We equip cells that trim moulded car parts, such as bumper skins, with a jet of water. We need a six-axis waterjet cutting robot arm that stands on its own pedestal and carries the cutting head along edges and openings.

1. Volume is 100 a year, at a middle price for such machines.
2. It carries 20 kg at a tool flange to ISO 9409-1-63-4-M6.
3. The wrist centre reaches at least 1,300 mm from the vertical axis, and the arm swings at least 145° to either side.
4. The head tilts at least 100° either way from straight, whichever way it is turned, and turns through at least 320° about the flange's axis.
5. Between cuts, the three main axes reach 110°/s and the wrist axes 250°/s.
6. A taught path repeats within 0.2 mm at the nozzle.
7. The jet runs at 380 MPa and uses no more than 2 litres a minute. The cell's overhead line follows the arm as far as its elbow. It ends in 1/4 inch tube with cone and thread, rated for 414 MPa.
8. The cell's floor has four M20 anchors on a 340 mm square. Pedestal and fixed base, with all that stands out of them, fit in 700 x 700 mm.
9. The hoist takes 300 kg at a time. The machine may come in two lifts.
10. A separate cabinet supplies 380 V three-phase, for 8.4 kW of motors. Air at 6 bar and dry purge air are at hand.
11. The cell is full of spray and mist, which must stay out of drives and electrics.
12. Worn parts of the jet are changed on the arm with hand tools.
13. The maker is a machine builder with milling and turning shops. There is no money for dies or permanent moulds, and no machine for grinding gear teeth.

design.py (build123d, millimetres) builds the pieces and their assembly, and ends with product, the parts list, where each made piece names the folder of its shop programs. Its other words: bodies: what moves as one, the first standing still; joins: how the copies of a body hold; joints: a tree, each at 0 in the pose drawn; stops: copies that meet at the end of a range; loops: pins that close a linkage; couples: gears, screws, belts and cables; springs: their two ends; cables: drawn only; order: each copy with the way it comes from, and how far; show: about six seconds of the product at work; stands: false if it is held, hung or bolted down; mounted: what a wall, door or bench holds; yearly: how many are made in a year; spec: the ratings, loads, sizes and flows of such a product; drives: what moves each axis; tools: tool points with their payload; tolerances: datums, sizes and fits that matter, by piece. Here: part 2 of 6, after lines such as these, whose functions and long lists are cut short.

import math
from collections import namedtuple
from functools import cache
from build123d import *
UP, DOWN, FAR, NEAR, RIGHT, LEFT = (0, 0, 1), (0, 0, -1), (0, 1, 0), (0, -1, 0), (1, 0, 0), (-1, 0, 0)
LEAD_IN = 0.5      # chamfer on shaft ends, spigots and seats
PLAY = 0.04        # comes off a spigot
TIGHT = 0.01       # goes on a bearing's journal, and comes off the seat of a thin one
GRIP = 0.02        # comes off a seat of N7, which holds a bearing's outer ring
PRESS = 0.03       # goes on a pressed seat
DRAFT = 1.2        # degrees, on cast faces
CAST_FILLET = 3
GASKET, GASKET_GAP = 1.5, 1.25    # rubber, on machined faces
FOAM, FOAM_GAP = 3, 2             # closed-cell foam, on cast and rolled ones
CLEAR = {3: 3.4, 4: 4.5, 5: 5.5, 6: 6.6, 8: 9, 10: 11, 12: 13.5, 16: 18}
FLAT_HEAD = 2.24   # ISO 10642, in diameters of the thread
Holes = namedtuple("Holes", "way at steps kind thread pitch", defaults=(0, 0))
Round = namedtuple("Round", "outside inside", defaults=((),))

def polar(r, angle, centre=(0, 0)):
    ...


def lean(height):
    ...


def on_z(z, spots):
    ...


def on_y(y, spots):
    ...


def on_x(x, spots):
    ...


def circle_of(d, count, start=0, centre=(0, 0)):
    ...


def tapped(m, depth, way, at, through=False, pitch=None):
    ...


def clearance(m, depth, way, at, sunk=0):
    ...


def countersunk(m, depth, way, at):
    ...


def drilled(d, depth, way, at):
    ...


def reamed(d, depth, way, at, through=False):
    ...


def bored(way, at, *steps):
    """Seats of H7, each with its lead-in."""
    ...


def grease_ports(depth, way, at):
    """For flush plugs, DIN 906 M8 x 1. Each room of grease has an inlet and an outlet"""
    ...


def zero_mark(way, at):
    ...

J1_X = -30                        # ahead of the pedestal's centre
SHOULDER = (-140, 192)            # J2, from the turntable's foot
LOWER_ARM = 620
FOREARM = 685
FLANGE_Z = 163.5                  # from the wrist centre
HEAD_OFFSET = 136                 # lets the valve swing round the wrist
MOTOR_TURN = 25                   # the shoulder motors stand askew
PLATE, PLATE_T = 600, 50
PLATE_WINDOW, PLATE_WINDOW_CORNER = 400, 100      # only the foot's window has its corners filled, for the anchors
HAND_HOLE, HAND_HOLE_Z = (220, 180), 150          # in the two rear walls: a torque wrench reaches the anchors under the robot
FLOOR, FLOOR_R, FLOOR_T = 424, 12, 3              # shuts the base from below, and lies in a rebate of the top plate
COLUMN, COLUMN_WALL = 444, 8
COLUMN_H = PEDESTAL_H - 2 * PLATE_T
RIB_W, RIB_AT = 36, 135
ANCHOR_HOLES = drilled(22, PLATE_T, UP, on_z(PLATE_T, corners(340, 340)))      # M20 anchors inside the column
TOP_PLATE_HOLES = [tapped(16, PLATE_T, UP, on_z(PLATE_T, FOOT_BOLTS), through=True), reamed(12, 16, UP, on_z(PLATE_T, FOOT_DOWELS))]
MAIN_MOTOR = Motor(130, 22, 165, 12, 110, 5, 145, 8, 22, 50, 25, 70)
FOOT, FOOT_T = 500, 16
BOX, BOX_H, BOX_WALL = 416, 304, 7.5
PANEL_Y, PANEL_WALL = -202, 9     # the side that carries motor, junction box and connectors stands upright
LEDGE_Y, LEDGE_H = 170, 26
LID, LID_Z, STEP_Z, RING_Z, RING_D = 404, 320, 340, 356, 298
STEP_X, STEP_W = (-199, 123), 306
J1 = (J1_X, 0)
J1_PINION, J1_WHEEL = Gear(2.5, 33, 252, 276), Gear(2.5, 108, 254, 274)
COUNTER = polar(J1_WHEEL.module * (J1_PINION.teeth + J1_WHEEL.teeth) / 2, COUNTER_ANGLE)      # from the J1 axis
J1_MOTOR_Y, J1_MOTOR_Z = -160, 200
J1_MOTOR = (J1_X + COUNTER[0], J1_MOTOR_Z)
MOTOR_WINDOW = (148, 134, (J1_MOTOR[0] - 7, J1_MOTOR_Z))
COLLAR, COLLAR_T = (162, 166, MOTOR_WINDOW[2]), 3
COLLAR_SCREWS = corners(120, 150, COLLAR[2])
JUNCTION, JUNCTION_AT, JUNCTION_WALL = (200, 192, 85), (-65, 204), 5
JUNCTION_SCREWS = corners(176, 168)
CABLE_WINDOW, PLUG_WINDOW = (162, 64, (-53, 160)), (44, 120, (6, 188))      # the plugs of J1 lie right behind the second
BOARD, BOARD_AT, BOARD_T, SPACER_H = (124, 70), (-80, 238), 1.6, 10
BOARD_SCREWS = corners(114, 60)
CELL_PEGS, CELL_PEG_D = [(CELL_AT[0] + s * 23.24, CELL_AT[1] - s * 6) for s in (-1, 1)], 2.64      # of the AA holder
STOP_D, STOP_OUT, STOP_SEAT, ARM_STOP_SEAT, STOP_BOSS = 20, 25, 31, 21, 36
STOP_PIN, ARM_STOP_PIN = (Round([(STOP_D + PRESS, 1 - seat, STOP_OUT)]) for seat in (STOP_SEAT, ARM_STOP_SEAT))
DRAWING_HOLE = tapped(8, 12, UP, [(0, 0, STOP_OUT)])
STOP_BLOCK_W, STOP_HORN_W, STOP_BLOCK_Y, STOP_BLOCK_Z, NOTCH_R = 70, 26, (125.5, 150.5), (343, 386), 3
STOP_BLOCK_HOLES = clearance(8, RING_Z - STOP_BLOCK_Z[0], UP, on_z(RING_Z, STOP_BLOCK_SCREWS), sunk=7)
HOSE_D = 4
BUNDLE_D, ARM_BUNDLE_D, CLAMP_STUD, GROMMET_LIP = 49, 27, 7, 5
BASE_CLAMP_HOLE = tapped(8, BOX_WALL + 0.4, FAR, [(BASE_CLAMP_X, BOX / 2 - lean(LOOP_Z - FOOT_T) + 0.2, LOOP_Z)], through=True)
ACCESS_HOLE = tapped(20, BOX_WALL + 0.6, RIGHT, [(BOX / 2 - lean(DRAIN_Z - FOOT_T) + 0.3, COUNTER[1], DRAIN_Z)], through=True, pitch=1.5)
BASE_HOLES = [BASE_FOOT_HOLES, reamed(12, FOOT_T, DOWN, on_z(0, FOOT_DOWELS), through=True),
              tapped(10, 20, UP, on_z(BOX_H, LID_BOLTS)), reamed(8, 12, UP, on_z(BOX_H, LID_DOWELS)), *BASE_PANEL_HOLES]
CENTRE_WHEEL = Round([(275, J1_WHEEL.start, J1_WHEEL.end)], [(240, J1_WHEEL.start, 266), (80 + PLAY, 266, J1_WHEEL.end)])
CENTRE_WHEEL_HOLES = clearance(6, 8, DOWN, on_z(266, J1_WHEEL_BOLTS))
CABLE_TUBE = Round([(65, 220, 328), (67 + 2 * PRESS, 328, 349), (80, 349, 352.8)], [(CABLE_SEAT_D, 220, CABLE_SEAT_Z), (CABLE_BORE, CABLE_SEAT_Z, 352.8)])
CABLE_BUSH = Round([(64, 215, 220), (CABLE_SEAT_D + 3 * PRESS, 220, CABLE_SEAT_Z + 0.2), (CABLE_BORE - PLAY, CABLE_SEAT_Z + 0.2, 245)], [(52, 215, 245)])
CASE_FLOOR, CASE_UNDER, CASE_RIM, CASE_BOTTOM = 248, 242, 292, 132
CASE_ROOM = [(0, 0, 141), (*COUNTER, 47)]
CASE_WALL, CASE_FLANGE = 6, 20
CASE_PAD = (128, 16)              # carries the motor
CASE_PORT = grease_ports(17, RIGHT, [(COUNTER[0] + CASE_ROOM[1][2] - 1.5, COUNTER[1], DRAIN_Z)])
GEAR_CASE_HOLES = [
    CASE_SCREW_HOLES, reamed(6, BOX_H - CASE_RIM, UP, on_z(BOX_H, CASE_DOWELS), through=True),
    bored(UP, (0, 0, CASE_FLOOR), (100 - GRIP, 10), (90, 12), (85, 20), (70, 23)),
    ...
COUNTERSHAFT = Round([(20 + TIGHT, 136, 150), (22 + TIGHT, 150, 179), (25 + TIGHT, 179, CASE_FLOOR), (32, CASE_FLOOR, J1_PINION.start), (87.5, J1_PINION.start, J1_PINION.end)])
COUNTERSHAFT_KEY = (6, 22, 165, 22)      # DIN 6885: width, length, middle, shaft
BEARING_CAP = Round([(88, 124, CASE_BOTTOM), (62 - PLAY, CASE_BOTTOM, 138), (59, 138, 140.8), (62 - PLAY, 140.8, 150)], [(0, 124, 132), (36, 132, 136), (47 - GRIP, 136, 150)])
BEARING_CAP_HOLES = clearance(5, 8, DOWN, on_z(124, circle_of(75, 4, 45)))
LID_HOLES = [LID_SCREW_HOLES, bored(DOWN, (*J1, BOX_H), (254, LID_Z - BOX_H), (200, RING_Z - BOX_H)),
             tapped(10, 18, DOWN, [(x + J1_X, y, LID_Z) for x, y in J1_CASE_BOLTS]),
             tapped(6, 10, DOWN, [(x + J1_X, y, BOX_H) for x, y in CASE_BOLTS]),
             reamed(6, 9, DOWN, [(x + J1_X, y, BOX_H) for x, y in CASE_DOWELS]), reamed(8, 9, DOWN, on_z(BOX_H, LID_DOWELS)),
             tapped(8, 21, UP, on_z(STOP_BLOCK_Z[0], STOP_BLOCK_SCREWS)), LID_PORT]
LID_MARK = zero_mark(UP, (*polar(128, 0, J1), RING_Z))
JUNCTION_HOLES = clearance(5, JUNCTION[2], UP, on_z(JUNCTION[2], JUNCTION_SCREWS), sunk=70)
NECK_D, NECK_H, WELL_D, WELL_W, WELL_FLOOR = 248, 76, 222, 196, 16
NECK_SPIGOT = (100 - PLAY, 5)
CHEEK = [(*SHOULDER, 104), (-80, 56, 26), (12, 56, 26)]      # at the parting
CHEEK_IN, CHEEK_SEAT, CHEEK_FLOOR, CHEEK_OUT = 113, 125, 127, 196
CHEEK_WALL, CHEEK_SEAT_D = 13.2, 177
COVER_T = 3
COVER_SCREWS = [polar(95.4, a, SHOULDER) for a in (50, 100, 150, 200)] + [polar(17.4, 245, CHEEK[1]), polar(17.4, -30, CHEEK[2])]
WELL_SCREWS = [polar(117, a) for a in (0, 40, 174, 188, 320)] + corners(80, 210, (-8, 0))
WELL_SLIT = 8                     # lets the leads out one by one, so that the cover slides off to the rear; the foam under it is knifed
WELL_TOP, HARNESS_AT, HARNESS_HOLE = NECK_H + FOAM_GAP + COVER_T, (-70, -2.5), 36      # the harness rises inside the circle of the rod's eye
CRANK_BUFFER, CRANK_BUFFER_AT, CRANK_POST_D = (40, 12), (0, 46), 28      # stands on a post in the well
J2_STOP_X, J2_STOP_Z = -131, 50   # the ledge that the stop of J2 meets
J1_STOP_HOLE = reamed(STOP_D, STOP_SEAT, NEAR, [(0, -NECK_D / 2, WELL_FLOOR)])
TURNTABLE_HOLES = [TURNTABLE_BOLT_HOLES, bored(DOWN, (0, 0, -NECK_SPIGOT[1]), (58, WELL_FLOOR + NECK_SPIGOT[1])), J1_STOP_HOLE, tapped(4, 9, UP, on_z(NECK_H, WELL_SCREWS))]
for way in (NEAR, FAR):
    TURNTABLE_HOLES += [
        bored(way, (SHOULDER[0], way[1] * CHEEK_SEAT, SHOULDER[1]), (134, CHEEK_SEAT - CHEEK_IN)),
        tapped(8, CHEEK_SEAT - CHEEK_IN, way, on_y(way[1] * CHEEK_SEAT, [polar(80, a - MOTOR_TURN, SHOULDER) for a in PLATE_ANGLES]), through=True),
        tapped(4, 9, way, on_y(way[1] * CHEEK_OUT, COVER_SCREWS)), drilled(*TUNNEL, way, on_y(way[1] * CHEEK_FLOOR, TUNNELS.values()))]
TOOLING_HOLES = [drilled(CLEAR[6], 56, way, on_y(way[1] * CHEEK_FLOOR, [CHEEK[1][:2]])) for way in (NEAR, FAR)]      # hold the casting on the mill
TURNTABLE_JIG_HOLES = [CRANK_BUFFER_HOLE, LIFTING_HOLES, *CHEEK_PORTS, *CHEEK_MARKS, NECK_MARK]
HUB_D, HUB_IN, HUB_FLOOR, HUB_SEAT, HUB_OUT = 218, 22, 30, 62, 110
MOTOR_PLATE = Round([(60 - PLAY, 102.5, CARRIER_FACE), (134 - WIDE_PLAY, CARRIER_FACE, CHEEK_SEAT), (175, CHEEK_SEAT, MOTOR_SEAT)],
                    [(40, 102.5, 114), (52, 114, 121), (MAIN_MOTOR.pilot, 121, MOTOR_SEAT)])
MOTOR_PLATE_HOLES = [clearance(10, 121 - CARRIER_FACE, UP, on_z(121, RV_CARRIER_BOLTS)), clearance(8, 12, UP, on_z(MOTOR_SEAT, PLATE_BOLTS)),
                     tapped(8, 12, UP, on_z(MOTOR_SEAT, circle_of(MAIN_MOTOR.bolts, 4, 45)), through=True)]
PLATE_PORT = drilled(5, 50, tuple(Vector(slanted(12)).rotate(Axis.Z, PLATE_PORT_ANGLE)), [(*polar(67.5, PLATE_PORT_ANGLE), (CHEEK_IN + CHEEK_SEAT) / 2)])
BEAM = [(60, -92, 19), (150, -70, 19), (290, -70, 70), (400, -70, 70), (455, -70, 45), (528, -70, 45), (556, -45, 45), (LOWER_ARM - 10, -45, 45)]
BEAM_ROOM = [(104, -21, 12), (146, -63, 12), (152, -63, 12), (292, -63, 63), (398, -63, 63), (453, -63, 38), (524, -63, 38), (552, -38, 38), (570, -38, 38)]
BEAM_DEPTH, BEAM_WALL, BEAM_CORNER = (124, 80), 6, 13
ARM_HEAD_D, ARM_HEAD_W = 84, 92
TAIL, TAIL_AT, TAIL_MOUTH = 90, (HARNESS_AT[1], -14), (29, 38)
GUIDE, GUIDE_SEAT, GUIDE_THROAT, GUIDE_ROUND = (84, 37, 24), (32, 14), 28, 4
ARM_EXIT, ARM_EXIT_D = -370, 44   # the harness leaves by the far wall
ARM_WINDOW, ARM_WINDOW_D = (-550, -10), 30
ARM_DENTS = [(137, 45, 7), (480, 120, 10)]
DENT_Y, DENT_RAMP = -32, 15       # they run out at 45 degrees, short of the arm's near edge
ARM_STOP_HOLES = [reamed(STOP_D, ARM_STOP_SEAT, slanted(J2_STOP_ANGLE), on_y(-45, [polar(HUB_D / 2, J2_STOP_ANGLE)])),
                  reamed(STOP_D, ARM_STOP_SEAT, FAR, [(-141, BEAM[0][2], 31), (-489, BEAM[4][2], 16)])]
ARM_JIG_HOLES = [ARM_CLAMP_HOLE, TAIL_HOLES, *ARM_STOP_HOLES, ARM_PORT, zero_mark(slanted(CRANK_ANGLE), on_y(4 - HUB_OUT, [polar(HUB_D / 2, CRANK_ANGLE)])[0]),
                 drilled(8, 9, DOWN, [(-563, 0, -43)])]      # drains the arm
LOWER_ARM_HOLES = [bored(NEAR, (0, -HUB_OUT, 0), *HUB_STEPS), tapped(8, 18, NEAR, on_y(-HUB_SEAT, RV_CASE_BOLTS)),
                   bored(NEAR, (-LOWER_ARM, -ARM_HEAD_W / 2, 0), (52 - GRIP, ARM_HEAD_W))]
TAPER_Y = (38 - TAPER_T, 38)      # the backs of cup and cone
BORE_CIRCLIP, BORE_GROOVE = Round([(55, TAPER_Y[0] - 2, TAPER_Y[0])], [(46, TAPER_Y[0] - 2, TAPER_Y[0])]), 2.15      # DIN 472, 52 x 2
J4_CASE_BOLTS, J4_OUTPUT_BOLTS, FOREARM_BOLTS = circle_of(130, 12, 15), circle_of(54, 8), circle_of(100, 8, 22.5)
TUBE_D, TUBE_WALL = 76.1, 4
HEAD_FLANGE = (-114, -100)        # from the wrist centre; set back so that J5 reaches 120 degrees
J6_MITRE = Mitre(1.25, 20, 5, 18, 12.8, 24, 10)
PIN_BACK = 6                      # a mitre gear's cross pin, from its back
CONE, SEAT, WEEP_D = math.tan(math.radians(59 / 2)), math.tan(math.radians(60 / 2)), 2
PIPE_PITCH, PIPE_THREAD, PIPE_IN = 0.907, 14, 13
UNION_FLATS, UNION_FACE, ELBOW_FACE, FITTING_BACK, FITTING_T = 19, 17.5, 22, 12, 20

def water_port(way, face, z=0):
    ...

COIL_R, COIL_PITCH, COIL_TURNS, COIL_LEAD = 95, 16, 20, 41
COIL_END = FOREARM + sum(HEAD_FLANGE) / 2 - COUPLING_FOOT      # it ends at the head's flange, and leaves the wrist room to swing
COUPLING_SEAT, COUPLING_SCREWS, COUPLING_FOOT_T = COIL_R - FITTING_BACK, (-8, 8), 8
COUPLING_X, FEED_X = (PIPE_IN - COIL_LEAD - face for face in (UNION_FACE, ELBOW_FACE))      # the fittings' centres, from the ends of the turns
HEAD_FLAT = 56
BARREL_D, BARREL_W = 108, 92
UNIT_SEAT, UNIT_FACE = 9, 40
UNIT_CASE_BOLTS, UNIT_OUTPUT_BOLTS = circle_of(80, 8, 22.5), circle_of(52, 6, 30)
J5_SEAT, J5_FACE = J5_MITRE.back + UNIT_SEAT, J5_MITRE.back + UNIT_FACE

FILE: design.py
BELT_SIDE_SEAL, BARREL_BEARING_Y = (35, 47, 7), 27      # the seal lies flush with the barrel, so that no pocket holds water
WRIST_HEAD_HOLES = [bored(FAR, (0, BARREL_W / 2, 0), (91, BARREL_W / 2 - J5_SEAT), (70, 14), (60, BARREL_W / 2 + BARREL_BEARING_Y), (55 - GRIP, BARREL_W / 2 + BARREL_BEARING_Y + 10), (45, BARREL_W)),
                    tapped(4, 10, FAR, on_y(J5_SEAT, UNIT_CASE_BOLTS)), tapped(5, 14, FAR, [(x, HEAD_FLAT, sum(HEAD_FLANGE) / 2) for x in COUPLING_SCREWS]),
                    bored(DOWN, (0, 0, HEAD_FLANGE[0]), (68, 4), (47, 74), (45, 96)), tapped(6, 12, DOWN, on_z(HEAD_FLANGE[0], FOREARM_BOLTS)),
                    bored(NEAR, (0, -BARREL_W / 2, 0), BELT_SIDE_SEAL[1:])]
BARREL_PORTS = [grease_ports(25, way, [tuple(Vector(way) * BARREL_D / 2)]) for way in (LEFT, UP)]
BARREL_MARK = zero_mark(LEFT, (-BARREL_D / 2, BARREL_W / 2 - 4, 0))
WRIST_R, WRIST_CENTRES_Z, WRIST_END = 55, 95, 150
WRIST_IN, WRIST_NEAR, WRIST_FAR, BELT_FLOOR, BELT_ROOM_R = 48, 75, 80, 56, 34
CHEEK_EDGE = 5                    # radius
CROSS_Z = 87.5                    # the lower cross shaft
WEB = [(36, 60), (WRIST_R, 72), (WRIST_R, 112), (51, WRIST_END), (-51, WRIST_END), (-WRIST_R, 112), (-WRIST_R, 72), (-36, 60)]
J6_Z = CROSS_Z + J6_MITRE.back
BELT_COVER_R, BELT_SCREW_R = 50, 43
BELT_COVER_SCREWS = ([polar(BELT_SCREW_R, a) for a in (180, 240, 300, 0)] + [polar(BELT_SCREW_R, a, (0, WRIST_CENTRES_Z)) for a in (0, 60, 120, 180)]
                     + circle_of(2 * BELT_SCREW_R, 2, 0, (0, WRIST_CENTRES_Z / 2)))
CHEEK_BOLTS, CHEEK_DOWELS = [(x, z) for x in (-40, 40) for z in (80, 100)], [(-20, 76), (20, 76)]
CARTRIDGE_BOLTS = circle_of(52, 4, 45)
# The belt's idler stands on a slide, whose travel takes up 1 mm of the belt's length either way
IDLER_AT, IDLER_D, IDLER_TRAVEL = (17.6, CROSS_Z / 2), 26, 3
IDLER_SLIDE, IDLER_SLIDE_X = (57, 18, 6), -3
IDLER_SLOTS = [(x, IDLER_AT[1]) for x in (-25, -6)]
IDLER_Z = (BELT_FLOOR + IDLER_SLIDE[2], 73)
IDLER_SLIDE_HOLE = tapped(5, IDLER_SLIDE[2], UP, [(*IDLER_AT, IDLER_Z[0])], through=True)
IDLER_HUB = Round([(12, *IDLER_Z)], [(5.2, *IDLER_Z)])
IDLER_ROLLER = Round([(IDLER_D, 62.5, 72.2), (IDLER_D + 3, 72.2, IDLER_Z[1])], [(12.1, 62.5, IDLER_Z[1])])      # its flange keeps the belt on
# The water crosses J5 in a swivel on the drive cheek, enters the wrist through that cheek, and leaves along the axis of J6
SWIVEL_D, SWIVEL_PILOT, SWIVEL_FOOT, SWIVEL_PITCH, SWIVEL_FLATS = 32, 12, 5, 42, 16
SWIVEL_OUT_Z, SWIVEL_NECK, SWIVEL_IN_Z = 34, (62.5, 71), 83
SWIVEL = Round([(SWIVEL_PILOT - PLAY, -2.5, 0), (SWIVEL_D, 0, 62)], [(0, -2.5, 32), (3, 32, 44), (10.1, 44, 52), (26.1, 52, 58), (20.1, 58, 62)])
SWIVEL_STEM = Round([(10, 44.1, 52.1), (26, 52.1, 57.9), (20, 57.9, SWIVEL_NECK[1]), (SWIVEL_D, SWIVEL_NECK[1], 94)], [(3, 44.1, 85), (0, 85, 94)])
SWIVEL_IN, SWIVEL_OUT = (water_port(RIGHT, SWIVEL_D / 2, z) for z in (SWIVEL_IN_Z, SWIVEL_OUT_Z))
SWIVEL_SCREWS = [(0, s * SWIVEL_PITCH / 2) for s in (-1, 1)]
FEED_WAY = Vector(FEED_X, 0, COIL_END - FOREARM)      # from the swivel to the coil's front fitting
# A strap holds the swivel's stem, so that its friction doesn't bend the pipe
STRAP_W, STRAP_T, STRAP_FOOT, STRAP_EYE, STRAP_REACH = 30, 3, 8, 40, -sum(HEAD_FLANGE) / 2
STRAP_RISE = WRIST_FAR + 66 - COUPLING_SEAT - COUPLING_FOOT_T
PIPE_Z, PIPE_SLOT, PIPE_SLOT_FLOOR, MITRE_FLOOR = 61, (20, 82), -4.5, 96      # the slot's width and end
# A tube round the pipe is pressed into the wrist body, and holds the stem of the J6 swivel, so that its drag doesn't pass the pipe's joint
TORQUE_D, TORQUE_SEAT = 10, 10
TORQUE_Z = (MITRE_FLOOR - TORQUE_SEAT + 1, 172)
TORQUE_TUBE = Round([(TORQUE_D + PRESS, *TORQUE_Z)], [(7, *TORQUE_Z)])
PIPE_SEAL, PIPE_SEALS_Z = (TORQUE_D, 16, 4), J6_Z + 41.5      # two back to back: one holds the grease in, the other keeps water out
WRIST_BODY_HOLES = [*(bored(NEAR, (0, -BELT_FLOOR, z), (35, depth)) for z, depth in ((0, BELT_FLOOR - WRIST_IN), (CROSS_Z, BELT_FLOOR - 8.5))),
                    tapped(4, BELT_FLOOR - WRIST_IN, NEAR, on_y(-BELT_FLOOR, CARTRIDGE_BOLTS + IDLER_SLOTS), through=True),
                    tapped(4, 10, NEAR, on_y(-BELT_FLOOR, [(x, z + CROSS_Z) for x, z in CARTRIDGE_BOLTS])), tapped(4, 9, NEAR, on_y(-WRIST_NEAR, BELT_COVER_SCREWS)),
                    tapped(6, 13, FAR, on_y(WRIST_IN, CHEEK_BOLTS)), reamed(6, 9, FAR, on_y(WRIST_IN, CHEEK_DOWELS)),
                    bored(UP, (0, 0, WRIST_END), (92, WRIST_END - J6_Z - UNIT_SEAT), (70, WRIST_END - J6_Z), (36, WRIST_END - MITRE_FLOOR)),
                    tapped(4, 9, UP, on_z(J6_Z + UNIT_SEAT, UNIT_CASE_BOLTS)),
                    drilled(8, 17, UP, [(0, 0, MITRE_FLOOR)]), reamed(TORQUE_D, TORQUE_SEAT, UP, [(0, 0, MITRE_FLOOR)])]
WRIST_PORTS = grease_ports(42, LEFT, on_x(-WRIST_R, [(-15, 82), (5, 103)]))
WRIST_MARK, CHEEK_MARK, FLANGE_MARK = zero_mark(UP, (-48.7, 0, WRIST_END)), zero_mark(LEFT, (-WRIST_R, WRIST_IN + 4, 0)), zero_mark(LEFT, (-40, 0, WRIST_END + 5))
# Two ties on the forearm's tube and a clip on the drive cheek hold the air hose, so that J4, J5 and J6 each keep their own slack
HOSE_ANGLE, HOSE_R, HOSE_RUN = 175, (TUBE_D + HOSE_D) / 2, (240, COIL_END - 80)
TIE_W, TIE_T, TIE_HEAD, TIES_Z = 4.8, 1.3, (8, 5), (HOSE_RUN[0] + 15, HOSE_RUN[1] - 15)
CLIP_D, CLIP_W, CLIP_T, CLIP_REACH = 8, 9, 1, 10      # DIN 3016
CLIP_AT = (-22, WRIST_FAR + CLIP_D / 2, 120)
CLIP_HOLE = tapped(4, 10, FAR, [(CLIP_AT[0] + CLIP_REACH, WRIST_FAR, CLIP_AT[2])])
DRIVE_CHEEK_HOLES = [clearance(5, WRIST_FAR - J5_FACE, FAR, on_y(WRIST_FAR, UNIT_OUTPUT_BOLTS), sunk=3), clearance(6, WRIST_FAR - WRIST_IN, FAR, on_y(WRIST_FAR, CHEEK_BOLTS), sunk=18),
                     bored(NEAR, (0, WRIST_IN, 0), (100, 7), (94, J5_FACE - WRIST_IN - 3), (70, J5_FACE - WRIST_IN)), reamed(6, 9, NEAR, on_y(WRIST_IN, CHEEK_DOWELS)),
                     tapped(4, WRIST_FAR - J5_FACE, FAR, on_y(WRIST_FAR, [p[::-1] for p in SWIVEL_SCREWS]), through=True),
                     reamed(SWIVEL_PILOT, WRIST_FAR - J5_FACE, NEAR, [(0, J5_FACE, 0)], through=True), drilled(7, WRIST_FAR - WRIST_IN, FAR, [(0, WRIST_FAR, PIPE_Z)]), CLIP_HOLE]
CARTRIDGE = Round([(35, J6_MITRE.back, BELT_FLOOR), (66, BELT_FLOOR, 60)], [(22 - TIGHT, J6_MITRE.back, 57), (20, 57, 60)])
CARTRIDGE_HOLES = countersunk(4, 4, UP, on_z(60, CARTRIDGE_BOLTS))
CROSS_SEAL, CROSS_SEAL_Z = (10, 19, 7), 38      # between the two bearings; it keeps the grease out of the belt's room
CARTRIDGE_SLEEVE = Round([(22 + GRIP, 30, 51)], [(CROSS_SEAL[1], 30, CROSS_SEAL_Z), (17, CROSS_SEAL_Z, 51)])
PULLEY_Z, PULLEY_TEETH, BELT_PITCH, BELT_W, BELT_T = (62, 73), (24, 20), 5, 9, 1.8      # HTD 5M, 290 long
CROSS_SHAFT = Round([(10, 10, PULLEY_Z[1])])
CROSS_SHAFT_HOLES = reamed(3, 10, FAR, [(0, 5, J6_MITRE.back - PIN_BACK), (0, 5, sum(PULLEY_Z) / 2)], through=True)
# Tool flange to ISO 9409-1-63-4-M6
TOOL_FLANGE = Round([(30 - PLAY, J6_Z + 37.5, J6_Z + UNIT_FACE), (80, J6_Z + UNIT_FACE, FLANGE_Z)], [(PIPE_SEAL[1], J6_Z + 37.5, FLANGE_Z - 6), (40, FLANGE_Z - 6, FLANGE_Z)])
TOOL_BOLTS, TOOL_DOWEL = circle_of(63, 4, 45), [(31.5, 0)]
TOOL_FLANGE_HOLES = [clearance(5, 12, UP, on_z(FLANGE_Z, UNIT_OUTPUT_BOLTS), sunk=6), tapped(6, 12, UP, on_z(FLANGE_Z, TOOL_BOLTS), through=True),
                     reamed(6, 8, UP, on_z(FLANGE_Z, TOOL_DOWEL))]

# ---------------------------------------------------------------- cutting head
HEAD_BRACKET_Z, HEAD_BRACKET_W, HEAD_BRACKET_END, CLAMP_SLIT, CLAMP_X = FLANGE_Z + 18, 52, HEAD_OFFSET + 36, 2, HEAD_OFFSET + 27
CLAMP_Z = (FLANGE_Z + HEAD_BRACKET_Z) / 2
VALVE_D, HEAD_SPIGOT, HEAD_BOSS = 36, (40 - PLAY, 4), (46, 27)
TOOL_REGISTER = (HEAD_SPIGOT[0] / 2, 0, FLANGE_Z - HEAD_SPIGOT[1] / 2)
# The swivel of J6 stands on the pipe's end, and a boss of the bracket turns its housing
J6_SWIVEL = Round([(SWIVEL_D - PLAY, 192.5, 231)], [(22.1, 192.5, 196), (28, 196, 198), (26.1, 198, 202), (10.1, 202, 209), (3, 209, 222), (0, 222, 231)])
J6_SWIVEL_STEM = Round([(22, 186, 196.1), (26, 196.1, 201.9), (10, 201.9, 208.9)])
J6_SWIVEL_IN, J6_SWIVEL_OUT = water_port(DOWN, 23, 209), water_port(FAR, SWIVEL_D / 2, 220)
# Two like halves grip the torque tube and the stem's flats; they go on once the gland is tight
STEM_CLAMP_D, STEM_CLAMP_Z, STEM_CLAMP_GAP, STEM_JAW = 34, (164, 175, 191.5), 1, (UNION_FLATS - PLAY) / 2
STEM_SCREW_X, STEM_SCREW_Z, STEM_SCREW_SEAT = 8.5, sum(STEM_CLAMP_Z[:2]) / 2, 6.5
STEM_CLAMP_HOLES = [clearance(4, (STEM_CLAMP_D - STEM_CLAMP_GAP) / 2, FAR, [(STEM_SCREW_X, STEM_CLAMP_D / 2, STEM_SCREW_Z)], sunk=STEM_CLAMP_D / 2 - STEM_SCREW_SEAT),
                    tapped(4, 15.5, NEAR, [(-STEM_SCREW_X, STEM_CLAMP_GAP / 2, STEM_SCREW_Z)], through=True)]
# The inlet's weep hole leads through the swivel's housing into the bracket's pocket, and three vents open that pocket at both ends
SWIVEL_POCKET_D, SWIVEL_SEAT_Z, VENT_D = 36, (199, HEAD_BRACKET_Z + HEAD_BOSS[1]), 8
J6_SWIVEL_WEEP = drilled(WEEP_D, SWIVEL_D, FAR, [(0, SWIVEL_D / 2, 197)])
VENTS = [*(drilled(VENT_D, 7, way, [(0, way[1] * HEAD_BOSS[0] / 2, SWIVEL_SEAT_Z[0] - 5)]) for way in (NEAR, FAR)), drilled(VENT_D, 24, LEFT, [(-40, 0, FLANGE_Z + 6)])]
SWIVEL_LOCK = tapped(5, 7.5, NEAR, [(0, -HEAD_BOSS[0] / 2, sum(SWIVEL_SEAT_Z) / 2)], through=True)
HEAD_BRACKET_HOLES = [clearance(6, 18, UP, on_z(HEAD_BRACKET_Z, TOOL_BOLTS), sunk=7), reamed(6, 9, DOWN, on_z(FLANGE_Z, TOOL_DOWEL)),
                      bored(DOWN, (HEAD_OFFSET, 0, FLANGE_Z), (VALVE_D, 18)),
                      clearance(6, HEAD_BRACKET_W / 2, NEAR, [(CLAMP_X, -HEAD_BRACKET_W / 2, CLAMP_Z)], sunk=7), tapped(6, 18, NEAR, [(CLAMP_X, 0, CLAMP_Z)]),
                      bored(DOWN, (0, 0, FLANGE_Z - HEAD_SPIGOT[1]), *((d, z - FLANGE_Z + HEAD_SPIGOT[1]) for d, z in zip((SWIVEL_POCKET_D, SWIVEL_D), SWIVEL_SEAT_Z))), SWIVEL_LOCK]
VALVE_LIFT, VALVE_INLET_Z, VALVE_SEAT_Z, VALVE_OUTLET, AIR_PORT_Z = 3, 194.5, 197, (204, 216), 140
WATER_PORT = water_port(FAR, VALVE_D / 2, VALVE_INLET_Z)
# The rigid pipes, each in its own plane: the tips, and the corners between them
TIP_IN_SWIVEL, TIP_IN_ELBOW, HEAD_PIPE_Y = SWIVEL_D / 2 - PIPE_IN, ELBOW_FACE - PIPE_IN, 64
HEAD_WAY = Vector(HEAD_OFFSET, 0, VALVE_INLET_Z - J6_SWIVEL_OUT.at[0][2])
FEED_PIPE = [(TIP_IN_SWIVEL, WRIST_FAR + SWIVEL_IN_Z), (FEED_WAY.length, WRIST_FAR + SWIVEL_IN_Z), (FEED_WAY.length, COIL_R + TIP_IN_ELBOW)]
NIPPLE = [(TIP_IN_SWIVEL, 0), (PIPE_Z - TIP_IN_ELBOW, 0)]
WRIST_PIPE = [(PIPE_Z, WRIST_FAR + SWIVEL_OUT_Z - TIP_IN_ELBOW), (PIPE_Z, 0), (J6_SWIVEL_IN.at[0][2] + PIPE_IN, 0)]
HEAD_PIPE = [(0, TIP_IN_SWIVEL), (0, HEAD_PIPE_Y), (HEAD_WAY.length, HEAD_PIPE_Y), (HEAD_WAY.length, VALVE_D / 2 - PIPE_IN)]
ACTUATOR = Round([(78, 94, 106), (72, 106, 152)], [(10, 94, 102), (0, 102, 122 - VALVE_LIFT), (56.1, 122 - VALVE_LIFT, 132), (8.1, 132, 152)])
VALVE_BODY = Round([(42, 152, FLANGE_Z), (VALVE_D, FLANGE_Z, VALVE_OUTLET[0]), (26, *VALVE_OUTLET)],
                   [(8.1, 152, 170), (3.05, 170, 186), (6, 186, VALVE_SEAT_Z), (2, VALVE_SEAT_Z, VALVE_OUTLET[0]), (16, *VALVE_OUTLET)])
VALVE_NEEDLE = Round([(56, 122, 131.9), (8, 131.9, 168), (3, 168, VALVE_SEAT_Z)])
SILENCER = Round([(13, 72, 88), (10, 88, 100)])
NOZZLE_SEAT, NOZZLE_CONE_IN, NOZZLE_END = 8, 2, 300
NOZZLE_TIP = NOZZLE_SEAT - 2 * SEAT * NOZZLE_CONE_IN
NOZZLE_TUBE = Round([(10, VALVE_OUTLET[0] - NOZZLE_CONE_IN, 206.5), (16, 206.5, 217), (13.6, 217, 220), (18, 220, 280), (13.6, 280, 283), (16, 283, NOZZLE_END)],
                    [(3.2, VALVE_OUTLET[0] - NOZZLE_CONE_IN, NOZZLE_END)])
TUBE_FLATS, TUBE_FLATS_Z = 16, (226, 246)
NOZZLE_NUT = Round([(26, 282, 326), (16, 326, 338)])
NOZZLE_THREAD = Holes(DOWN, [(0, 0, 282)], [(16, 19.5), (14.5, 22), (10, 25), (4, 36)], "tapped", 16, 1.5)      # then the orifice's seat and the mixing chamber
NOZZLE_SOCKET = reamed(7, 20, UP, [(0, 0, 338)])
NOZZLE_PORT = Holes(NEAR, [(0, -12, 312)], [(6, 8), (5, 11.5)], "tapped", 6, 1)      # abrasive inlet, plugged
NOZZLE_LOCK = tapped(4, 5.5, FAR, [(0, 8, 332)], through=True)      # the focusing tube wears, and is changed by this screw
NOZZLE_FLATS = 24
NOZZLE_WEEP = drilled(WEEP_D, 5, FAR, [(0, NOZZLE_FLATS / 2, 302.8)])      # a leak at the seat comes out here, and can't load the thread
ORIFICE = Round([(9.9, NOZZLE_END - NOZZLE_CONE_IN, 307)], [(2, NOZZLE_END - NOZZLE_CONE_IN, 301), (0.25, 301, 301.5), (1.5, 301.5, 307)])
FOCUSING_TUBE = Round([(6.98, 318, 384)], [(1, 318, 384)])
GUARD = [(3.4, 346), (8, 346), (10, 351), (40, 358), (40, 361), (9, 356), (3.4, 356)]

# ---------------------------------------------------------------- workpiece: a bumper skin on its ends
BUMPER_X, BUMPER_T = (-1575, -1130), 4
BUMPER_ARCH = [(-985, 0), (-960, 110), (-860, 195), (-560, 248), (0, 275), (560, 248), (860, 195), (960, 110), (985, 0)]
BUMPER_WINDOWS = [[(-1385, -470), (-1225, -500), (-1225, 500), (-1385, 470)],
                  *([(-1385, s * 560), (-1225, s * 560), (-1190, s * 820), (-1225, s * 955), (-1300, s * 900)] for s in (-1, 1)),
                  *([(-1490, s * 600), (-1435, s * 545), (-1390, s * 860), (-1465, s * 850)] for s in (-1, 1))]
GRILLE_DEPTH, GRILLE_RIBS, GRILLE_RIB_W = 55, (-130, 130), 30      # the long window has a wall behind and at its ends, and two ribs across
BUMPER_SLOTS, BUMPER_SLOT, BUMPER_SLOT_X = (21, 40), (26, 8), -1190      # count and pitch; length and width
BUMPER_PAD = (14, 520)            # on the front lip: how far it stands out, and its width


# ================================================================ shared features
def section_of(shape):
    """The (r, z) outline of a turned shape, with a lead-in on each outer corner that has room for it."""
    inside = shape.inside or [(0, shape.outside[0][1], shape.outside[-1][2])]
    points = [(d / 2, z) for d, a, b in shape.outside for z in (a, b)] + [(d / 2, z) for d, a, b in inside[::-1] for z in (b, a)]
    out = []
    for before, here, after in zip(points[-1:] + points, points, points[1:] + points[:1]):
        u, v = Vector(here) - Vector(before), Vector(after) - Vector(here)
        if u.cross(v).Z > 0 and here[0] > 1 and min(u.length, v.length) >= 2:
            out += [tuple(Vector(here) - u.normalized() * LEAD_IN)[:2], tuple(Vector(here) + v.normalized() * LEAD_IN)[:2]]
        else:
            out.append(here)
    return out


def profile(points):
    return Face(Wire.make_polygon([(r, 0, z) for r, z in points]))


def turn(shape):
    revolve(profile(section_of(shape)), Axis.Z)


def drill(*groups):
    for group in groups:
        points, floor = [(0, 0)], 0
        for d, depth in group.steps:
            lead = (FLAT_HEAD * group.thread - d) / 2 if "countersunk" in group.kind else LEAD_IN * (group.kind == "bored" and depth - floor > 1)
            points += [(d / 2 + lead, -floor)] + [(d / 2, -floor - lead)] * bool(lead) + [(d / 2, -depth)]
            floor = depth
        cutter = Solid.revolve(profile(points + [(0, -floor)]), 360, Axis.Z)
        with Locations(*[Plane(p, z_dir=group.way).location for p in group.at]):
            add(cutter, mode=Mode.SUBTRACT)


def wrap(circles, grow=0.0):
    """The outline that a band takes round circles (x, y, r), given anticlockwise; one with a negative radius bears on its back."""
    circles = [(x, y, r + grow) for x, y, r in circles]
    pairs = list(zip(circles, circles[1:] + circles[:1]))
    normals = [math.degrees(math.atan2(b[1] - a[1], b[0] - a[0]) - math.acos((a[2] - b[2]) / math.dist(a[:2], b[:2]))) for a, b in pairs]
    edges = []
    for (a, b), before, after in zip(pairs, normals[-1:] + normals, normals):
        sweep = (after - before) % 360 - 360 * (a[2] < 0)
        edges += [Edge.make_three_point_arc(*(polar(a[2], before + sweep * f, a) for f in (0, 0.5, 1))), Edge.make_line(polar(a[2], after, a), polar(b[2], after, b))]
    return Face(Wire(edges))


def at_z(z):
    return Plane.XY.offset(z)


def at_y(y):
    """A plane with x and z as its axes, which looks toward -y."""
    return Plane.XZ.offset(-y)


def block(x, y, z, mode=Mode.ADD):
    with Locations((sum(x) / 2, sum(y) / 2, sum(z) / 2)):
        Box(abs(x[1] - x[0]), abs(y[1] - y[0]), abs(z[1] - z[0]), mode=mode)


def rod(d, start, way, length, mode=Mode.ADD):
    with Locations(Plane(start, z_dir=way).location):
        Cylinder(d / 2, length, align=(Align.CENTER, Align.CENTER, Align.MIN), mode=mode)


def flank(module, teeth, backlash, count):
    """(radius, half angle) up an involute tooth of 20 degrees."""
    pitch, angle = module * teeth / 2, math.radians(20)
    base, root = pitch * math.cos(angle), pitch - 1.25 * module
    half = (math.pi * module / 2 - backlash) / (2 * pitch) + math.tan(angle) - angle
    low = max(base, root)
    radii = [low + (pitch + module - low) * k / (count - 1) for k in range(count)]
    points = [(r, math.degrees(half - math.tan(math.acos(base / r)) + math.acos(base / r))) for r in radii]
    return [(root, points[0][1])] * (root < base - 0.01) + points


def cut_teeth(gear):
    points, step = flank(gear.module, gear.teeth, gear.backlash * gear.module, 3), 360 / gear.teeth
    tip = points[-1][0]
    left, right = [polar(r, a) for r, a in points], [polar(r, step - a) for r, a in points]
    edges = [Edge.make_three_point_arc(*side[-3:]) for side in (left, right)]
    if len(points) > 3:
        edges += [Edge.make_line(*side[:2]) for side in (left, right)]
    over = [left[-1], polar(tip + 1, points[-1][1]), polar(tip + 1, step - points[-1][1]), right[-1]]
    edges += [Edge.make_line(left[0], right[0]), *(Edge.make_line(a, b) for a, b in zip(over, over[1:]))]
    gap = Solid.extrude(at_z(gear.start - 0.5) * Face(Wire(edges)), Vector(0, 0, gear.end - gear.start + 1))
    with PolarLocations(0, gear.teeth):
        add(gap, mode=Mode.SUBTRACT)


KEY_DEPTH = {2: 1.2, 3: 1.8, 4: 2.5, 5: 3, 6: 3.5}      # DIN 6885, in the shaft


def key_top(width, shaft):
    return shaft / 2 - KEY_DEPTH[width] + width


def keyway_top(width, bore):
    return key_top(width, bore) + 0.2


def hub_keyway(width, bore, z):
    block((0, keyway_top(width, bore)), (-width / 2, width / 2), z, Mode.SUBTRACT)


def key_shape(width, length, middle, shaft, mode=Mode.ADD):
    with BuildSketch(Plane.YZ.offset(shaft / 2 - KEY_DEPTH[width])) as key:
        with Locations((0, middle)):
            SlotOverall(length, width, rotation=90)
    extrude(key.sketch, width, mode=mode)


def motor_outline(motor, grow=0.0):
    """The frame of a servo motor: a square with its corners notched for the screws."""
    side = motor.square + 2 * grow
    with BuildSketch() as frame:
        Rectangle(side, side)
        with GridLocations(side, side, 2, 2):
            RectangleRounded(2 * motor.notch, 2 * motor.notch, motor.notch / 3, mode=Mode.SUBTRACT)
    return frame.sketch


def hexagon(flats, plane, length, mode=Mode.ADD):
    with BuildSketch(plane) as outline:
        RegularPolygon(flats / 2, 6, major_radius=False)
    extrude(outline.sketch, length, mode=mode)


def cone_seat(mouth, at, way):
    seat = Solid.revolve(profile([(0, 0), (mouth / 2, 0), (0.5, (0.5 - mouth / 2) / SEAT), (0, (0.5 - mouth / 2) / SEAT)]), 360, Axis.Z)
    add(Plane(at, z_dir=way) * seat, mode=Mode.SUBTRACT)


def cone_nose(shape):
    """Points the first step of a turned shape."""
    d, start, _ = shape.outside[0]
    r = d / 2 + 0.1
    revolve(profile([(NOZZLE_TIP / 2, start), (r, start), (r, start + (r - NOZZLE_TIP / 2) / CONE)]), Axis.Z, mode=Mode.SUBTRACT)


def turned_piece(shape, *holes):
    with BuildPart() as piece:
        turn(shape)
        drill(*holes)
    return piece.part


# ================================================================ pedestal
def plate_outline(corner=0):
    with BuildSketch() as plate:
        RectangleRounded(PLATE, PLATE, 3)
        with BuildSketch(mode=Mode.SUBTRACT) as window:
            Rectangle(PLATE_WINDOW, PLATE_WINDOW)
            if corner:
                chamfer(window.vertices(), corner)
            fillet(window.vertices(), 30)
    return plate.sketch


def make_pedestal_foot():
    with BuildPart() as plate:
        extrude(plate_outline(PLATE_WINDOW_CORNER), PLATE_T)
        drill(ANCHOR_HOLES)
    return plate.part


def floor_outline(grow=0.0):
    with BuildSketch() as outline:
        RectangleRounded(FLOOR + 2 * grow, FLOOR + 2 * grow, FLOOR_R + grow)
    return outline.sketch


def make_pedestal_top():
    with BuildPart() as plate:
        extrude(plate_outline(), PLATE_T)
        extrude(at_z(PLATE_T) * floor_outline(0.5), -FLOOR_T - FOAM_GAP, mode=Mode.SUBTRACT)
        drill(*TOP_PLATE_HOLES)
    return plate.part


def make_base_floor():
    with BuildPart() as floor:
        extrude(floor_outline(), FLOOR_T)
    return floor.part


def make_floor_gasket():
    with BuildPart() as gasket:
        with BuildSketch():
            add(floor_outline())
            RectangleRounded(PLATE_WINDOW, PLATE_WINDOW, 5, mode=Mode.SUBTRACT)
        extrude(amount=FOAM)
    return gasket.part


def make_pedestal_wall():
    with BuildPart() as wall:
        block((0, COLUMN - COLUMN_WALL), (0, COLUMN_H), (0, COLUMN_WALL))
    return wall.part


def make_pedestal_rear_wall():
    with BuildPart() as wall:
        add(make_pedestal_wall())
        with BuildSketch():
            with Locations((COLUMN / 2, HAND_HOLE_Z)):
                RectangleRounded(*HAND_HOLE, 50)
        extrude(amount=COLUMN_WALL, mode=Mode.SUBTRACT)
    return wall.part

def make_pedestal_rib():
    with BuildPart() as rib:
        with BuildSketch() as outline:
            Rectangle(RIB_W, COLUMN_H, align=Align.MIN)
            chamfer(outline.vertices().group_by(Axis.X)[0], 10)      # clears the column's welds
        extrude(amount=COLUMN_WALL)
    return rib.part


# ================================================================ base
def box_outline(z, wall=0.0, panel=PANEL_Y):
    half = BOX / 2 - lean(z - FOOT_T) - wall
    with BuildSketch(at_z(z)) as outline:
        with Locations((0, (half + panel) / 2)):
            RectangleRounded(2 * half, half - panel, 5)
    return outline.sketch


def base_body(stock=0.0, skim=0.0):
    with BuildPart() as body:
        with BuildSketch(at_z(-stock)):
            RectangleRounded(FOOT, FOOT, 8)
        extrude(amount=FOOT_T + stock, taper=DRAFT)
        loft([box_outline(z, panel=PANEL_Y - skim) for z in (FOOT_T, BOX_H + stock)], ruled=True)
        fillet(body.faces().filter_by_position(Axis.Z, FOOT_T - 1, FOOT_T + 1).sort_by(SortBy.AREA)[-1].inner_wires()[0].edges(), CAST_FILLET)
    return body.part


def base_room(past=1.0):
    """The inside of the base, which narrows to two ledges for the lid's screws."""
    with BuildPart() as room:
        loft([box_outline(z, BOX_WALL, PANEL_Y + PANEL_WALL) for z in (-past, BOX_H + past)], ruled=True)
        for side in (-1, 1):
            with BuildSketch(Plane.YZ):
                Polygon(*[(side * y, z) for y, z in ((LEDGE_Y, BOX_H + past), (LEDGE_Y, BOX_H - LEDGE_H), (BOX / 2, BOX_H - LEDGE_H - 14), (BOX / 2, BOX_H + past))], align=None)
            extrude(amount=BOX, both=True, mode=Mode.SUBTRACT)
    return room.part


def panel_windows():
    with BuildSketch() as windows:
        for width, height, centre in (MOTOR_WINDOW, CABLE_WINDOW, PLUG_WINDOW):
            with Locations(centre):
                RectangleRounded(width, height, 9)
    return windows.sketch


def make_base():
    with BuildPart() as base:
        add(base_body())
        add(base_room(), mode=Mode.SUBTRACT)
        extrude(at_y(PANEL_Y) * panel_windows(), -PANEL_WALL - 3, mode=Mode.SUBTRACT)
        drill(*BASE_HOLES, BASE_CLAMP_HOLE, ACCESS_HOLE)
    return base.part


def lid_body(stock=0.0):
    with BuildPart() as body:
        with BuildSketch(at_z(BOX_H - stock)):
            RectangleRounded(LID, LID, 5)
        extrude(amount=LID_Z - BOX_H + stock, taper=DRAFT)
        with BuildSketch(at_z(LID_Z)):
            with Locations((sum(STEP_X) / 2, 0)):
                RectangleRounded(STEP_X[1] - STEP_X[0], STEP_W, 30)
        extrude(amount=STEP_Z - LID_Z, taper=DRAFT)
        with BuildSketch(at_z(STEP_Z)):
            with Locations(J1):
                Circle(RING_D / 2)
        extrude(amount=RING_Z - STEP_Z + stock, taper=DRAFT)
        fillet([e for f in body.faces().filter_by(Plane.XY) for w in f.inner_wires() for e in w.edges()], CAST_FILLET - 1)
    return body.part


def stop_notch():
    with BuildSketch(at_z(STOP_BLOCK_Z[0])) as notch:
        with Locations((J1_X, STOP_BLOCK_Y[0] - NOTCH_R)):
            RectangleRounded(STOP_BLOCK_W + 0.1, 40, NOTCH_R, align=(Align.CENTER, Align.MIN))
    return notch.sketch


def make_base_lid():
    with BuildPart() as lid:
        add(lid_body())
        extrude(stop_notch(), RING_Z - STOP_BLOCK_Z[0], mode=Mode.SUBTRACT)
        drill(*LID_HOLES, LID_MARK)
    return lid.part


def make_stop_block():
    with BuildPart() as stop:
        for width, top in ((STOP_BLOCK_W, RING_Z), (STOP_HORN_W, STOP_BLOCK_Z[1])):
            block((J1_X - width / 2, J1_X + width / 2), STOP_BLOCK_Y, (STOP_BLOCK_Z[0], top))
        drill(STOP_BLOCK_HOLES)
    return stop.part


def make_stop_pin():
    return turned_piece(STOP_PIN, DRAWING_HOLE)


def make_arm_stop_pin():
    return turned_piece(ARM_STOP_PIN, DRAWING_HOLE)


def case_outline(grow, pad):
    """Round the wheel, the pinion and the motor's pad."""
    half = CASE_PAD[0] / 2 - 5
    return wrap([(0, 0, CASE_ROOM[0][2] + grow), *((COUNTER[0] + x, J1_MOTOR_Y + 5, 5 + pad) for x in (-half, half)), (*COUNTER, CASE_ROOM[1][2] + grow)])


def gear_case_body(stock=0.0):
    with BuildPart() as body:
        extrude(at_z(BOX_H + stock) * case_outline(CASE_FLANGE, lean(BOX_H - CASE_BOTTOM) + 0.5), -(BOX_H + stock - CASE_RIM), taper=DRAFT)
        extrude(at_z(CASE_RIM) * case_outline(CASE_WALL + 1, lean(CASE_RIM - CASE_BOTTOM)), CASE_UNDER - CASE_RIM, taper=DRAFT)
        with BuildSketch(at_z(CASE_UNDER)) as leg:
            with Locations(COUNTER):
                Circle(47)
            with Locations((COUNTER[0], J1_MOTOR_Y)):
                Rectangle(80, COUNTER[1] - J1_MOTOR_Y, align=(Align.CENTER, Align.MIN))
            with Locations((COUNTER[0], J1_MOTOR_Y + CASE_PAD[1] / 2)):
                RectangleRounded(CASE_PAD[0] + 4, CASE_PAD[1] + 4, 7)
        extrude(amount=CASE_BOTTOM - stock - CASE_UNDER, taper=DRAFT)
        with BuildSketch(at_z(CASE_UNDER)):
            Circle(58)
        extrude(amount=-17, taper=DRAFT)
    return body.part


def gear_case_room(past=1.0):
    with BuildPart() as room:
        extrude(at_z(BOX_H + past) * wrap(CASE_ROOM, lean(BOX_H + past - CASE_FLOOR)), CASE_FLOOR - BOX_H - past, taper=DRAFT)
    return room.part


def make_gear_case():
    with BuildPart() as case:
        add(gear_case_body())
        add(gear_case_room(), mode=Mode.SUBTRACT)
        block((-BOX, BOX), (-BOX, J1_MOTOR_Y), (0, RING_Z), Mode.SUBTRACT)
        drill(*GEAR_CASE_HOLES, CASE_PORT)
    return case.part


def make_centre_wheel():
    with BuildPart() as wheel:
        turn(CENTRE_WHEEL)
        drill(CENTRE_WHEEL_HOLES)
        cut_teeth(J1_WHEEL)
    return wheel.part


def make_countershaft():
    with BuildPart() as shaft:
        turn(COUNTERSHAFT)
        key_shape(*COUNTERSHAFT_KEY, Mode.SUBTRACT)
        cut_teeth(J1_PINION)
    return shaft.part


def make_bearing_cap():
    return turned_piece(BEARING_CAP, BEARING_CAP_HOLES)


def make_cable_tube():
    return turned_piece(CABLE_TUBE)


def make_cable_bush():
    return turned_piece(CABLE_BUSH)


def junction_room(inset=0.0):
    wall = JUNCTION_WALL + inset
    with BuildSketch() as room:
        Rectangle(JUNCTION[0] - 2 * wall, JUNCTION[1] - 2 * wall)
        with GridLocations(JUNCTION[0], JUNCTION[1], 2, 2):
            RectangleRounded(42 + 2 * inset, 42 + 2 * inset, 8 + inset, mode=Mode.SUBTRACT)
        fillet([v for v in room.vertices() if abs(v.X) > JUNCTION[0] / 2 - wall - 1 or abs(v.Y) > JUNCTION[1] / 2 - wall - 1], 4)
    return room.sketch


def junction_body(stock=0.0):
    with BuildPart() as body:
        with BuildSketch(at_z(-stock)):
            RectangleRounded(JUNCTION[0] + 2 * lean(stock), JUNCTION[1] + 2 * lean(stock), 6)
        extrude(amount=JUNCTION[2] + stock, taper=DRAFT)
        loft([at_z(z) * junction_room(lean(z)) for z in (-stock, JUNCTION[2] - JUNCTION_WALL)], ruled=True, mode=Mode.SUBTRACT)
    return body.part


def make_junction_box():
    with BuildPart() as box:
        add(junction_body())
        drill(JUNCTION_HOLES)
    return box.part


def make_junction_gasket():
    with BuildPart() as gasket:
        with BuildSketch():
            RectangleRounded(*JUNCTION[:2], 6)
            add(junction_room(), mode=Mode.SUBTRACT)
            with Locations(*JUNCTION_SCREWS):
                Circle(CLEAR[5] / 2, mode=Mode.SUBTRACT)
        extrude(amount=GASKET)
    return gasket.part


MOTOR_GAP, MOTOR_LIP = 1, -0.2      # a cover stands clear of its motor, and the gasket under it grips the motor


def collar_plate(thickness, gap):
    with BuildPart() as collar:
        with BuildSketch():
            with Locations(COLLAR[2]):
                RectangleRounded(*COLLAR[:2], 5)
            with Locations(J1_MOTOR):
                add(motor_outline(MAIN_MOTOR, gap), mode=Mode.SUBTRACT)
            with Locations(*COLLAR_SCREWS):
                Circle(CLEAR[4] / 2, mode=Mode.SUBTRACT)
        extrude(amount=thickness)
    return collar.part


def make_motor_collar():
    return collar_plate(COLLAR_T, MOTOR_GAP)


def make_collar_gasket():
    return collar_plate(GASKET, MOTOR_LIP)


def make_battery_board():
    with BuildPart() as board:
        with BuildSketch():
            Rectangle(*BOARD)
            with Locations(*BOARD_SCREWS):
                Circle(1.6, mode=Mode.SUBTRACT)
            with Locations(*CELL_PEGS):
                Circle(CELL_PEG_D / 2, mode=Mode.SUBTRACT)
        extrude(amount=BOARD_T)
    return board.part


# ================================================================ shoulder
def turntable_body(stock=0.0):
    with BuildPart() as body:
        extrude(Plane.XZ * wrap(CHEEK), CHEEK_OUT + stock, both=True, taper=DRAFT)
        rod(NECK_D, (0, 0, -2 * stock), UP, NECK_H + 2 * stock)
        for side in (-1, 1):
            mouth = at_y(side * (CHEEK_OUT + stock)) * wrap(CHEEK, lean(stock) - CHEEK_WALL)
            floor = at_y(side * CHEEK_FLOOR) * wrap(CHEEK, -CHEEK_WALL - lean(CHEEK_OUT - CHEEK_FLOOR))
            loft([mouth, floor], ruled=True, mode=Mode.SUBTRACT)
    return body.part


def turntable_room():
    """The gap between the cheeks, and the well under it."""
    with BuildPart() as room:
        block((-NECK_D - 10, NECK_D / 2 + 10), (-CHEEK_IN, CHEEK_IN), (NECK_H, SHOULDER[1] + HUB_D / 2))
        block((-NECK_D - 10, J2_STOP_X), (-CHEEK_IN, CHEEK_IN), (J2_STOP_Z, NECK_H))
        with BuildSketch(at_z(NECK_H)):
            Circle(WELL_D / 2)
            Rectangle(WELL_D + 2, WELL_W, mode=Mode.INTERSECT)
        extrude(amount=WELL_FLOOR - NECK_H, taper=DRAFT)
        rod(STOP_BOSS, J1_STOP_HOLE.at[0], FAR, J1_STOP_HOLE.steps[0][1] + 9, Mode.SUBTRACT)
        rod(CRANK_POST_D, (*CRANK_BUFFER_AT, 0), UP, NECK_H, Mode.SUBTRACT)
    return room.part


def make_turntable():
    with BuildPart() as table:
        add(turntable_body())
        add(turntable_room(), mode=Mode.SUBTRACT)
        rod(NECK_SPIGOT[0], (0, 0, 0), DOWN, NECK_SPIGOT[1])
        chamfer(table.edges().sort_by(Axis.Z)[0], LEAD_IN)
        for way in (NEAR, FAR):
            rod(CHEEK_SEAT_D, (SHOULDER[0], way[1] * CHEEK_SEAT, SHOULDER[1]), way, CHEEK_FLOOR - CHEEK_SEAT, Mode.SUBTRACT)
        drill(*TURNTABLE_HOLES, *TURNTABLE_JIG_HOLES, *TOOLING_HOLES)
    return table.part


def cheek_plate(thickness, gap):
    with BuildPart() as cover:
        with BuildSketch():
            add(wrap(CHEEK, -lean(CHEEK_OUT)))
            with Locations(SHOULDER):
                add(motor_outline(MAIN_MOTOR, gap), rotation=-MOTOR_TURN, mode=Mode.SUBTRACT)
            with Locations(*COVER_SCREWS):
                Circle(CLEAR[4] / 2, mode=Mode.SUBTRACT)
        extrude(amount=thickness)
    return cover.part


def make_shoulder_cover():
    return cheek_plate(COVER_T, MOTOR_GAP)


def make_shoulder_gasket():
    return cheek_plate(GASKET, MOTOR_LIP)


def well_plate(thickness, hole, slit=0):
    with BuildPart() as cover:
        with BuildSketch() as outline:
            Circle(NECK_D / 2)
            Rectangle(NECK_D + 2, 2 * CHEEK_IN - 2, mode=Mode.INTERSECT)
            for d, spots in ((hole, [HARNESS_AT]), (CLEAR[8], [CRANK_BUFFER_AT]), (CLEAR[4], WELL_SCREWS)):
                with Locations(*spots):
                    Circle(d / 2, mode=Mode.SUBTRACT)
            if slit:
                with Locations(HARNESS_AT):
                    Rectangle(NECK_D / 2, slit, align=(Align.MAX, Align.CENTER), mode=Mode.SUBTRACT)
                fillet([v for v in outline.vertices() if abs(v.Y - HARNESS_AT[1]) < slit and v.X < HARNESS_AT[0]], 2)
        extrude(amount=thickness)
    return cover.part


def make_well_cover():
    return well_plate(COVER_T, HARNESS_HOLE, WELL_SLIT)


def make_well_gasket():
    return well_plate(FOAM, HARNESS_HOLE + GROMMET_LIP)


def make_motor_plate():
    return turned_piece(MOTOR_PLATE, *MOTOR_PLATE_HOLES, PLATE_PORT)


# ================================================================ lower arm and parallel link
def beam_depth(s):
    return BEAM_DEPTH[0] + (BEAM_DEPTH[1] - BEAM_DEPTH[0]) * s / LOWER_ARM


def beam_section(s, near, far, wall):
    half = beam_depth(s) / 2 - wall
    with BuildSketch(Plane.YZ.offset(-s)) as section:
        Polygon((near, 0), (near + lean(half), -half), (far - lean(half), -half), (far, 0), (far - lean(half), half), (near + lean(half), half), align=None)
        fillet([v for v in section.vertices() if abs(v.Y) > 1], BEAM_CORNER - wall)
    return section.sketch


def beam(rows, wall=0.0):
    """A loft from row to row; a long change of width runs as an S-curve."""
    with BuildPart() as solid:
        for a, b in zip(rows, rows[1:]):
            shares = [k / 5 for k in range(6)] if a[1:] != b[1:] and b[0] - a[0] > 50 else [0, 1]
            loft([beam_section(a[0] + (b[0] - a[0]) * t, *(u + (v - u) * t * t * (3 - 2 * t) for u, v in zip(a[1:], b[1:])), wall) for t in shares], ruled=len(shares) == 2)
    return solid.part


def dent(wall=0.0):
    near = DENT_Y - wall / 2
    for s, r, depth in ARM_DENTS:
        outline = [(0, near - DENT_RAMP), (r + wall - DENT_RAMP, near - DENT_RAMP), (r + wall, near), (r + wall, HUB_OUT), (0, HUB_OUT)]
        with Locations(Plane((-s, 0, beam_depth(s) / 2 - depth + r), x_dir=UP, z_dir=FAR).location):
            add(Solid.revolve(profile(outline), 360, Axis.Z), mode=Mode.SUBTRACT)


def lower_arm_body(stock=0.0):
    with BuildPart() as body:
        add(beam(BEAM))
        block((-TAIL, 0), (-HUB_OUT, HUB_OUT), (-HUB_D, HUB_D), Mode.SUBTRACT)
        hub = [(0, -HUB_IN + 2), (HUB_D / 2 - 3, -HUB_IN - 4), (HUB_D / 2, -HUB_IN - 7), (HUB_D / 2, -HUB_OUT - stock), (0, -HUB_OUT - stock)]
        revolve(Face(Wire.make_polygon([(0, y, r) for r, y in hub])), Axis.Y)
        dent()
        rod(ARM_HEAD_D, (-LOWER_ARM, -ARM_HEAD_W / 2 - stock, 0), FAR, ARM_HEAD_W + 2 * stock)
    return body.part


def lower_arm_room():
    with BuildPart() as room:
        add(beam(BEAM_ROOM, BEAM_WALL))
        dent(BEAM_WALL)
        for seat in ARM_STOP_HOLES[1].at:
            rod(STOP_BOSS, seat, NEAR, ARM_STOP_SEAT + 8, Mode.SUBTRACT)
        with BuildSketch(Plane.YZ.offset(1 - TAIL)):
            with Locations(TAIL_AT):
                RectangleRounded(*TAIL_MOUTH, 6)
        extrude(amount=TAIL - BEAM_ROOM[0][0] - 2)
    return room.part


def make_lower_arm():
    with BuildPart() as arm:
        add(lower_arm_body())
        add(lower_arm_room(), mode=Mode.SUBTRACT)
        rod(ARM_EXIT_D, (ARM_EXIT, 40, 0), FAR, 40, Mode.SUBTRACT)
        rod(ARM_WINDOW_D, (*ARM_WINDOW, 20), UP, 40, Mode.SUBTRACT)
        drill(*LOWER_ARM_HOLES, *ARM_JIG_HOLES)
        for side in (-1, 1):
            rod(BORE_CIRCLIP.outside[0][0], (-LOWER_ARM, side * TAPER_Y[0], 0), (0, -side, 0), BORE_GROOVE, Mode.SUBTRACT)
    return arm.part


def guide_outline():
    with BuildSketch() as outline:
        RectangleRounded(*GUIDE[:2], 8)
    return outline.sketch
